Hand-over note: KF40 seals for a chip-plant service team

I visited a team that maintains forelines, gauges and load locks. They open KF40 joints every week and need the removable seal that goes between the flanges. They would take 20,000 a year, in bags of four.

**What it fits (ISO 2861, not ours to change)**
- Two identical stainless flanges, 55 mm outside. Each has a recess 41.2 mm in diameter and 2.5 mm deep, with a sharp edge.
- The flange faces should stop 3.9 mm apart.
- The pipe bore is 40 mm, and the joint should keep that nominal bore.
- A hinged clamp with 15° flanks goes over both rims. Its wing nut is tightened by hand, to 2 N m at most. Before the clamp goes on, nothing may stand beyond the rims.

**What it must do**
- Hold 1e-7 mbar, with a helium leak below 1e-8 Pa m³/s.
- Stand purging with dry nitrogen at 1.5 bar above atmosphere. The lines otherwise carry air, argon and some pump oil vapour.
- Stand bake-out at 150 °C.
- Carry 100 N sideways from a hanging pipe while the clamp is being fitted.
- Stay in one piece when picked up. When the seal hardens, a technician wants to renew it by hand, without tools.

**Money and maker**
- They compare prices closely. We need a works cost under 3 dollars each.
- The maker is a rubber seal moulder with a small turning shop. The lathes are shared with other flange sizes, so machine time is tight. It has no vacuum-grade cleaning or post-curing line.

---

**What the joint asks for**

The seal has three jobs: line up the flanges, stop them 3.9 mm apart, and close the gap with rubber. The loads are:
- Vacuum. Air closes the joint with π/4 × 48.2² mm² × 0.1013 MPa = 185 N, taken at the seal circle. I estimate that squeezing the rubber takes about 900 N, so the clamp must do the closing.
- The clamp at 2 N m, whose surplus force must not go into the rubber.
- 100 N sideways on whatever does the centering.
- 1.5 bar from inside, pushing the seal outward.

**Decisions**

1. **Centre from inside, in the recesses.** A ring that located on the 55 mm rims would take the clamp's place. The product is therefore a metal ring with a lip at each end, a rib between the flange faces, and an O-ring round the rib.

2. **The metal rib is the stop.** A bare O-ring would take all the clamp force and leave the gap to the user's hand. The rib is 3.9 mm wide and its flat sides are the stop faces.

3. **No outer ring.** A second metal ring outside the O-ring would hold it against overpressure, but it adds a piece to a 3-dollar product and takes the room into which the squeezed rubber bulges. Friction is enough while the rubber is new. At 1.5 bar the gas pushes with 0.15 MPa × 3.9 mm = 0.59 N per mm of circumference. The estimated 900 N over 151 mm gives 5.9 N/mm on each face, so even a friction coefficient of 0.1 on two faces holds 1.2 N/mm. That margin is gone once heat and age have halved the rubber's force.

4. **A 5.3 mm cord.** I want 20 to 30% squeeze at all tolerances.
   - 5.3 mm gives (5.3 − 3.9) / 5.3 = 26%. With ±0.13 mm on the cord and ±0.05 mm on the rib, it stays between 24 and 29%.
   - A 5.0 mm cord with the same tolerances falls to 19%.
   - A 5.7 mm cord rises to 34%.

   The fitted O-ring measures 53.5 mm outside, which is 0.75 mm a side inside the flange rim.

5. **Lips 0.5 mm thick.** A 40 mm bore in a 41.2 mm recess leaves 0.6 mm a side for wall and play. I give 0.1 mm a side to play, so the lips are 41 mm outside. At 150 °C an aluminium lip outgrows a stainless recess by about 41 × 6.6e-6 × 130 = 0.04 mm, which leaves 0.16 mm of play on the diameter.

6. **Lips 2.05 mm long, 8 mm over both.** They stand 1.35 mm beyond the free cord, so each flange is centred before it touches rubber. They end 0.45 mm short of the recess floor, so the flanges land on the rib and not on the lips.

7. **A groove to the cord's own radius.** A 2.65 mm arc with its root at 42.9 mm supports the O-ring when air presses it inward. If the ring carries all of that load, its hoop stress is 0.101 × 3.9 × 24.1 / 8.7 mm² = 1.1 MPa.

8. **Crests at 44.4 mm.** The groove is 0.75 mm deep, and each crest keeps a land of about 0.1 mm. At 44.6 mm the land would shrink to less than 0.01 mm and leave knife edges against the rubber.

9. **A lightly stretched O-ring.** Its free bore is 42.65 mm, so it stretches 0.6% onto the root and 4.1% to pass a crest, which fingers can do. The seal comes from squeeze along the axis and needs no stretch. With ±0.4 mm on the bore, the loosest O-ring has 0.15 mm of play on the root but is still 1.35 mm smaller than the crests, so it stays captive.

10. **FKM rubber, 70 Shore A.** Nitrile ends near 100 °C, below the bake-out. Silicone stands the heat but lets far more gas through than FKM. FKM suits the heat, the oil vapour and the vacuum.

11. **Bare 6061-T6 aluminium.** Stainless steel would also serve, but it cuts more slowly on lathes that are short of time, and the cost aim counts against it. Dry gases do not attack bare aluminium. An anodised layer would hold water and give it off under vacuum. The ring has no blind holes to trap gas.

12. **Small edges.** The lip ends are broken by 0.1 mm. The radius between lip and stop face is also 0.1 mm, and lies in a relief 0.1 mm deep and 0.2 mm wide, sunk into the stop face. Standing above the face, it would hold a flange that is pushed fully across up to 0.1 mm off the rib on one side.
   - From the bottom of the relief a lip is 2.15 mm long. That raises its stress under a sideways load by 2.15 / 2.05 = 1.05, from 141 to 148 MPa at 150 N.
   - The stop face keeps π/4 × (44.4² − 41.4²) = 202 mm². The rib has 189 mm² at the root of the O-ring groove, so that is still its narrowest section under the clamp.

**Making 20,000 a year**

- **Centering ring:** turned from drawn tube, about 45 mm outside and 39 mm inside, so there is far less to bore out than from solid bar. Facing, boring, lips, stop faces, reliefs and groove are done in one chucking, which saves lathe time and keeps the lips true to the bore. The thin lips take light cuts, and a tip 0.2 mm wide plunges the reliefs. The parted end needs no second facing because it never touches the flange. Light tumbling takes off the burrs. Die casting would need draft on 0.5 mm lips and could leave pores in a vacuum part.
- **O-ring:** compression moulded in FKM between two plates. This is the maker's own trade, so it is not bought in. There is no gate mark. The parting line lies in the middle plane, at the inner and outer diameters, away from the two sides that seal. The cavity is cut to the free size plus shrinkage. Tumbling removes the flash.
- **Bought in:** tube and FKM compound, and post-curing and vacuum-grade washing as an outside service.

**Putting it together**

1. Check that both pieces are clean, dry and free of burrs.
2. Lay the ring on a clean bench.
3. Stretch the O-ring over the upper lip and crest until it drops into the groove.
4. Roll out any twist and gauge the outside diameter.
5. Bag in fours.

**Check against the brief**

| Target | Verdict |
|---|---|
| Recess 41.2 × 2.5 mm | Met: lips 41 × 2.05 mm |
| Faces 3.9 mm apart | Met: rib 3.9 mm, and the sunk root radius lets a flange that is pushed fully across land flat too |
| 40 mm nominal bore | Met: 40 mm |
| Inside the 55 mm rims before clamping | Met: 53.5 mm, and 53.9 mm at the limits |
| 1e-7 mbar and helium leak | To be tested |
| 1.5 bar purge | To be tested, also after bake-out; friction holds a new O-ring on paper |
| 150 °C bake-out | Met by the FKM, which stands about 200 °C, and by the fit, with 0.16 mm of nominal play left; missed by the clamped rib (next row) |
| Clamp at 2 N m | Missed when hot: I estimate 125 MPa in the rib against a limit of 144 MPa (0.6 of yield), but at 150 °C 6061-T6 keeps about 78% of its yield, which leaves 112 MPa. The rib needs a thicker root or a stronger alloy, and then a test |
| 100 N sideways | To be tested; I estimate 148 MPa in a lip at 150 N and 99 MPa at 100 N, against the same limit of 144 MPa, so 100 N should pass |
| Stays together, renewed by hand | Met: captive at all tolerances, 4.1% stretch to pass a crest, 5.1% for the smallest O-ring. Taking off a hardened one is to be tested |
| Under 3 dollars | Not costed; served by aluminium, tube stock, one chucking and two pieces. Outside services and lathe hours for 20,000 a year must be worked out before release |

**Weak spots**

- The loose ring is easily bent. I estimate that it yields when pinched across its diameter with about 60 N, less than a hand's full force. The bore and recess leave no room for thicker lips, so it must be handled lightly, and a ring with a bent lip is scrapped. This stays open: the ring needs a stronger alloy, or the buyer must say whether light handling is workable.
- The O-ring grips lightly, and the loosest ones can turn on the ring. A smaller free bore would grip better but be harder to roll on.
- The squeezed cord bulges outward. Its 22.1 mm² in a 3.9 mm gap reaches about to the rims, so its clearance inside the clamp must be worked out from the clamp's profile, and is to be tested.
- The vacuum rating depends on post-curing and washing that the maker cannot do itself.

design.py (build123d, millimetres) builds the pieces and their assembly, and ends with product, the parts list, where each made piece names the folder of its shop programs. Its other words: bodies: what moves as one, the first standing still; order: each copy with the way it comes from, and how far; part_of: the larger machine; yearly: how many are made in a year; spec: the ratings, loads, sizes and flows of such a product.

FILE: design.py
"""KF40 centering ring with O-ring (ISO 2861)."""
from build123d import *


BORE_D = 40
LIP_D = 41  # enters the 41.2 x 2.5 recess of an ISO 2861 KF40 flange
WIDTH = 8  # over both lips
RIB_W = 3.9  # ISO 2861 KF40: the flange faces stop here, with the cord squeezed 26%
RIB_D = 44.4  # over the two narrow crests that keep the O-ring in its groove
SEAL_D = 53.5  # over the fitted O-ring
CORD_D = 5.3  # of the O-ring
FREE_BORE_D = 42.65  # O-ring as moulded: it stretches 0.6% onto the groove, and 4% to pass a crest
ROOT_R = 0.1  # between lip and rib, sunk by its own height below the stop face
RELIEF_W = 0.2  # of the relief that holds the root radius, clear of a flange pushed fully across
EDGE_BREAK = 0.1  # on the ends of the lips

SEAL_CIRCLE_R = (SEAL_D - CORD_D) / 2
GROOVE_D = SEAL_D - 2 * CORD_D


def make_centering_ring():
    with BuildPart() as ring:
        with BuildSketch(Plane.XZ) as section:
            # Sleeve, whose ends are the two lips
            with Locations((BORE_D / 2, 0)):
                Rectangle((LIP_D - BORE_D) / 2, WIDTH, align=(Align.MIN, Align.CENTER))
            chamfer(section.vertices(), EDGE_BREAK)
            # Rib, as wide as the bottoms of the two reliefs
            with Locations((LIP_D / 2, 0)):
                Rectangle((RIB_D - LIP_D) / 2, RIB_W - 2 * ROOT_R, align=(Align.MIN, Align.CENTER))
            rib_corners = section.vertices().filter_by(lambda corner: abs(corner.Y) < (RIB_W + WIDTH) / 4)
            fillet(rib_corners.group_by(Axis.X)[0], ROOT_R)
            # Full width of the rib outside the reliefs, whose sides are the stop faces
            with Locations((LIP_D / 2 + RELIEF_W, 0)):
                Rectangle((RIB_D - LIP_D) / 2 - RELIEF_W, RIB_W, align=(Align.MIN, Align.CENTER))
            # Groove that seats the O-ring
            with Locations((SEAL_CIRCLE_R, 0)):
                Circle(CORD_D / 2, mode=Mode.SUBTRACT)
        revolve(axis=Axis.Z)
    return ring.part


def make_o_ring(bore_d=GROOVE_D):
    # Fitted, its bore is stretched onto the root of the groove; the flanges have not yet squeezed it
    with BuildPart() as o_ring:
        Torus((bore_d + CORD_D) / 2, CORD_D / 2)
    return o_ring.part


if __name__ == "__main__":
    assembly = Compound(children=[
        Location((0, 0, WIDTH / 2)) * make_centering_ring(),  # Centering ring-1
        Location((0, 0, WIDTH / 2)) * make_o_ring(),  # O-ring-1
    ])

product = {
    "name": "KF40 centering ring with O-ring",
    "yearly": 20000,
    "part_of": "KF40 vacuum flange joint",
    "pieces": {
        "Centering ring": {"folder": "centering_ring", "material": "aluminium 6061-T6", "finish": "aluminium"},
        "O-ring": {"folder": "o_ring", "material": "rubber FKM", "finish": "black rubber"},  # 70 Shore A
    },
    "bodies": {"ring": ["Centering ring-1", "O-ring-1"]},
    "order": [
        {"put": ["Centering ring-1"]},
        {"put": ["O-ring-1"], "from": [0, 0, 1], "travel": WIDTH},  # stretched and rolled over the crest
    ],
    "spec": {
        "size": [SEAL_D, SEAL_D, WIDTH],
        "grams": 9,  # 3 of aluminium, 6 of FKM at 1.85 g/cm3
        "mates": [
            ["Centering ring-1", "KF40 ring", [0, 0, (WIDTH + RIB_W) / 2], [0, 0, 1]],
            ["Centering ring-1", "KF40 ring", [0, 0, (WIDTH - RIB_W) / 2], [0, 0, -1]],
        ],
        "vacuum": ["Centering ring-1", "O-ring-1"],
        "wetted": ["Centering ring-1", "O-ring-1"],
        "meets": ["air", "N2", "Ar"],
        "mbar": 1e-7,
        "bar": 1.5,  # overpressure, clamped between two flanges
        "bake_c": 150,
        "range_c": [-10, 150],
    },
}
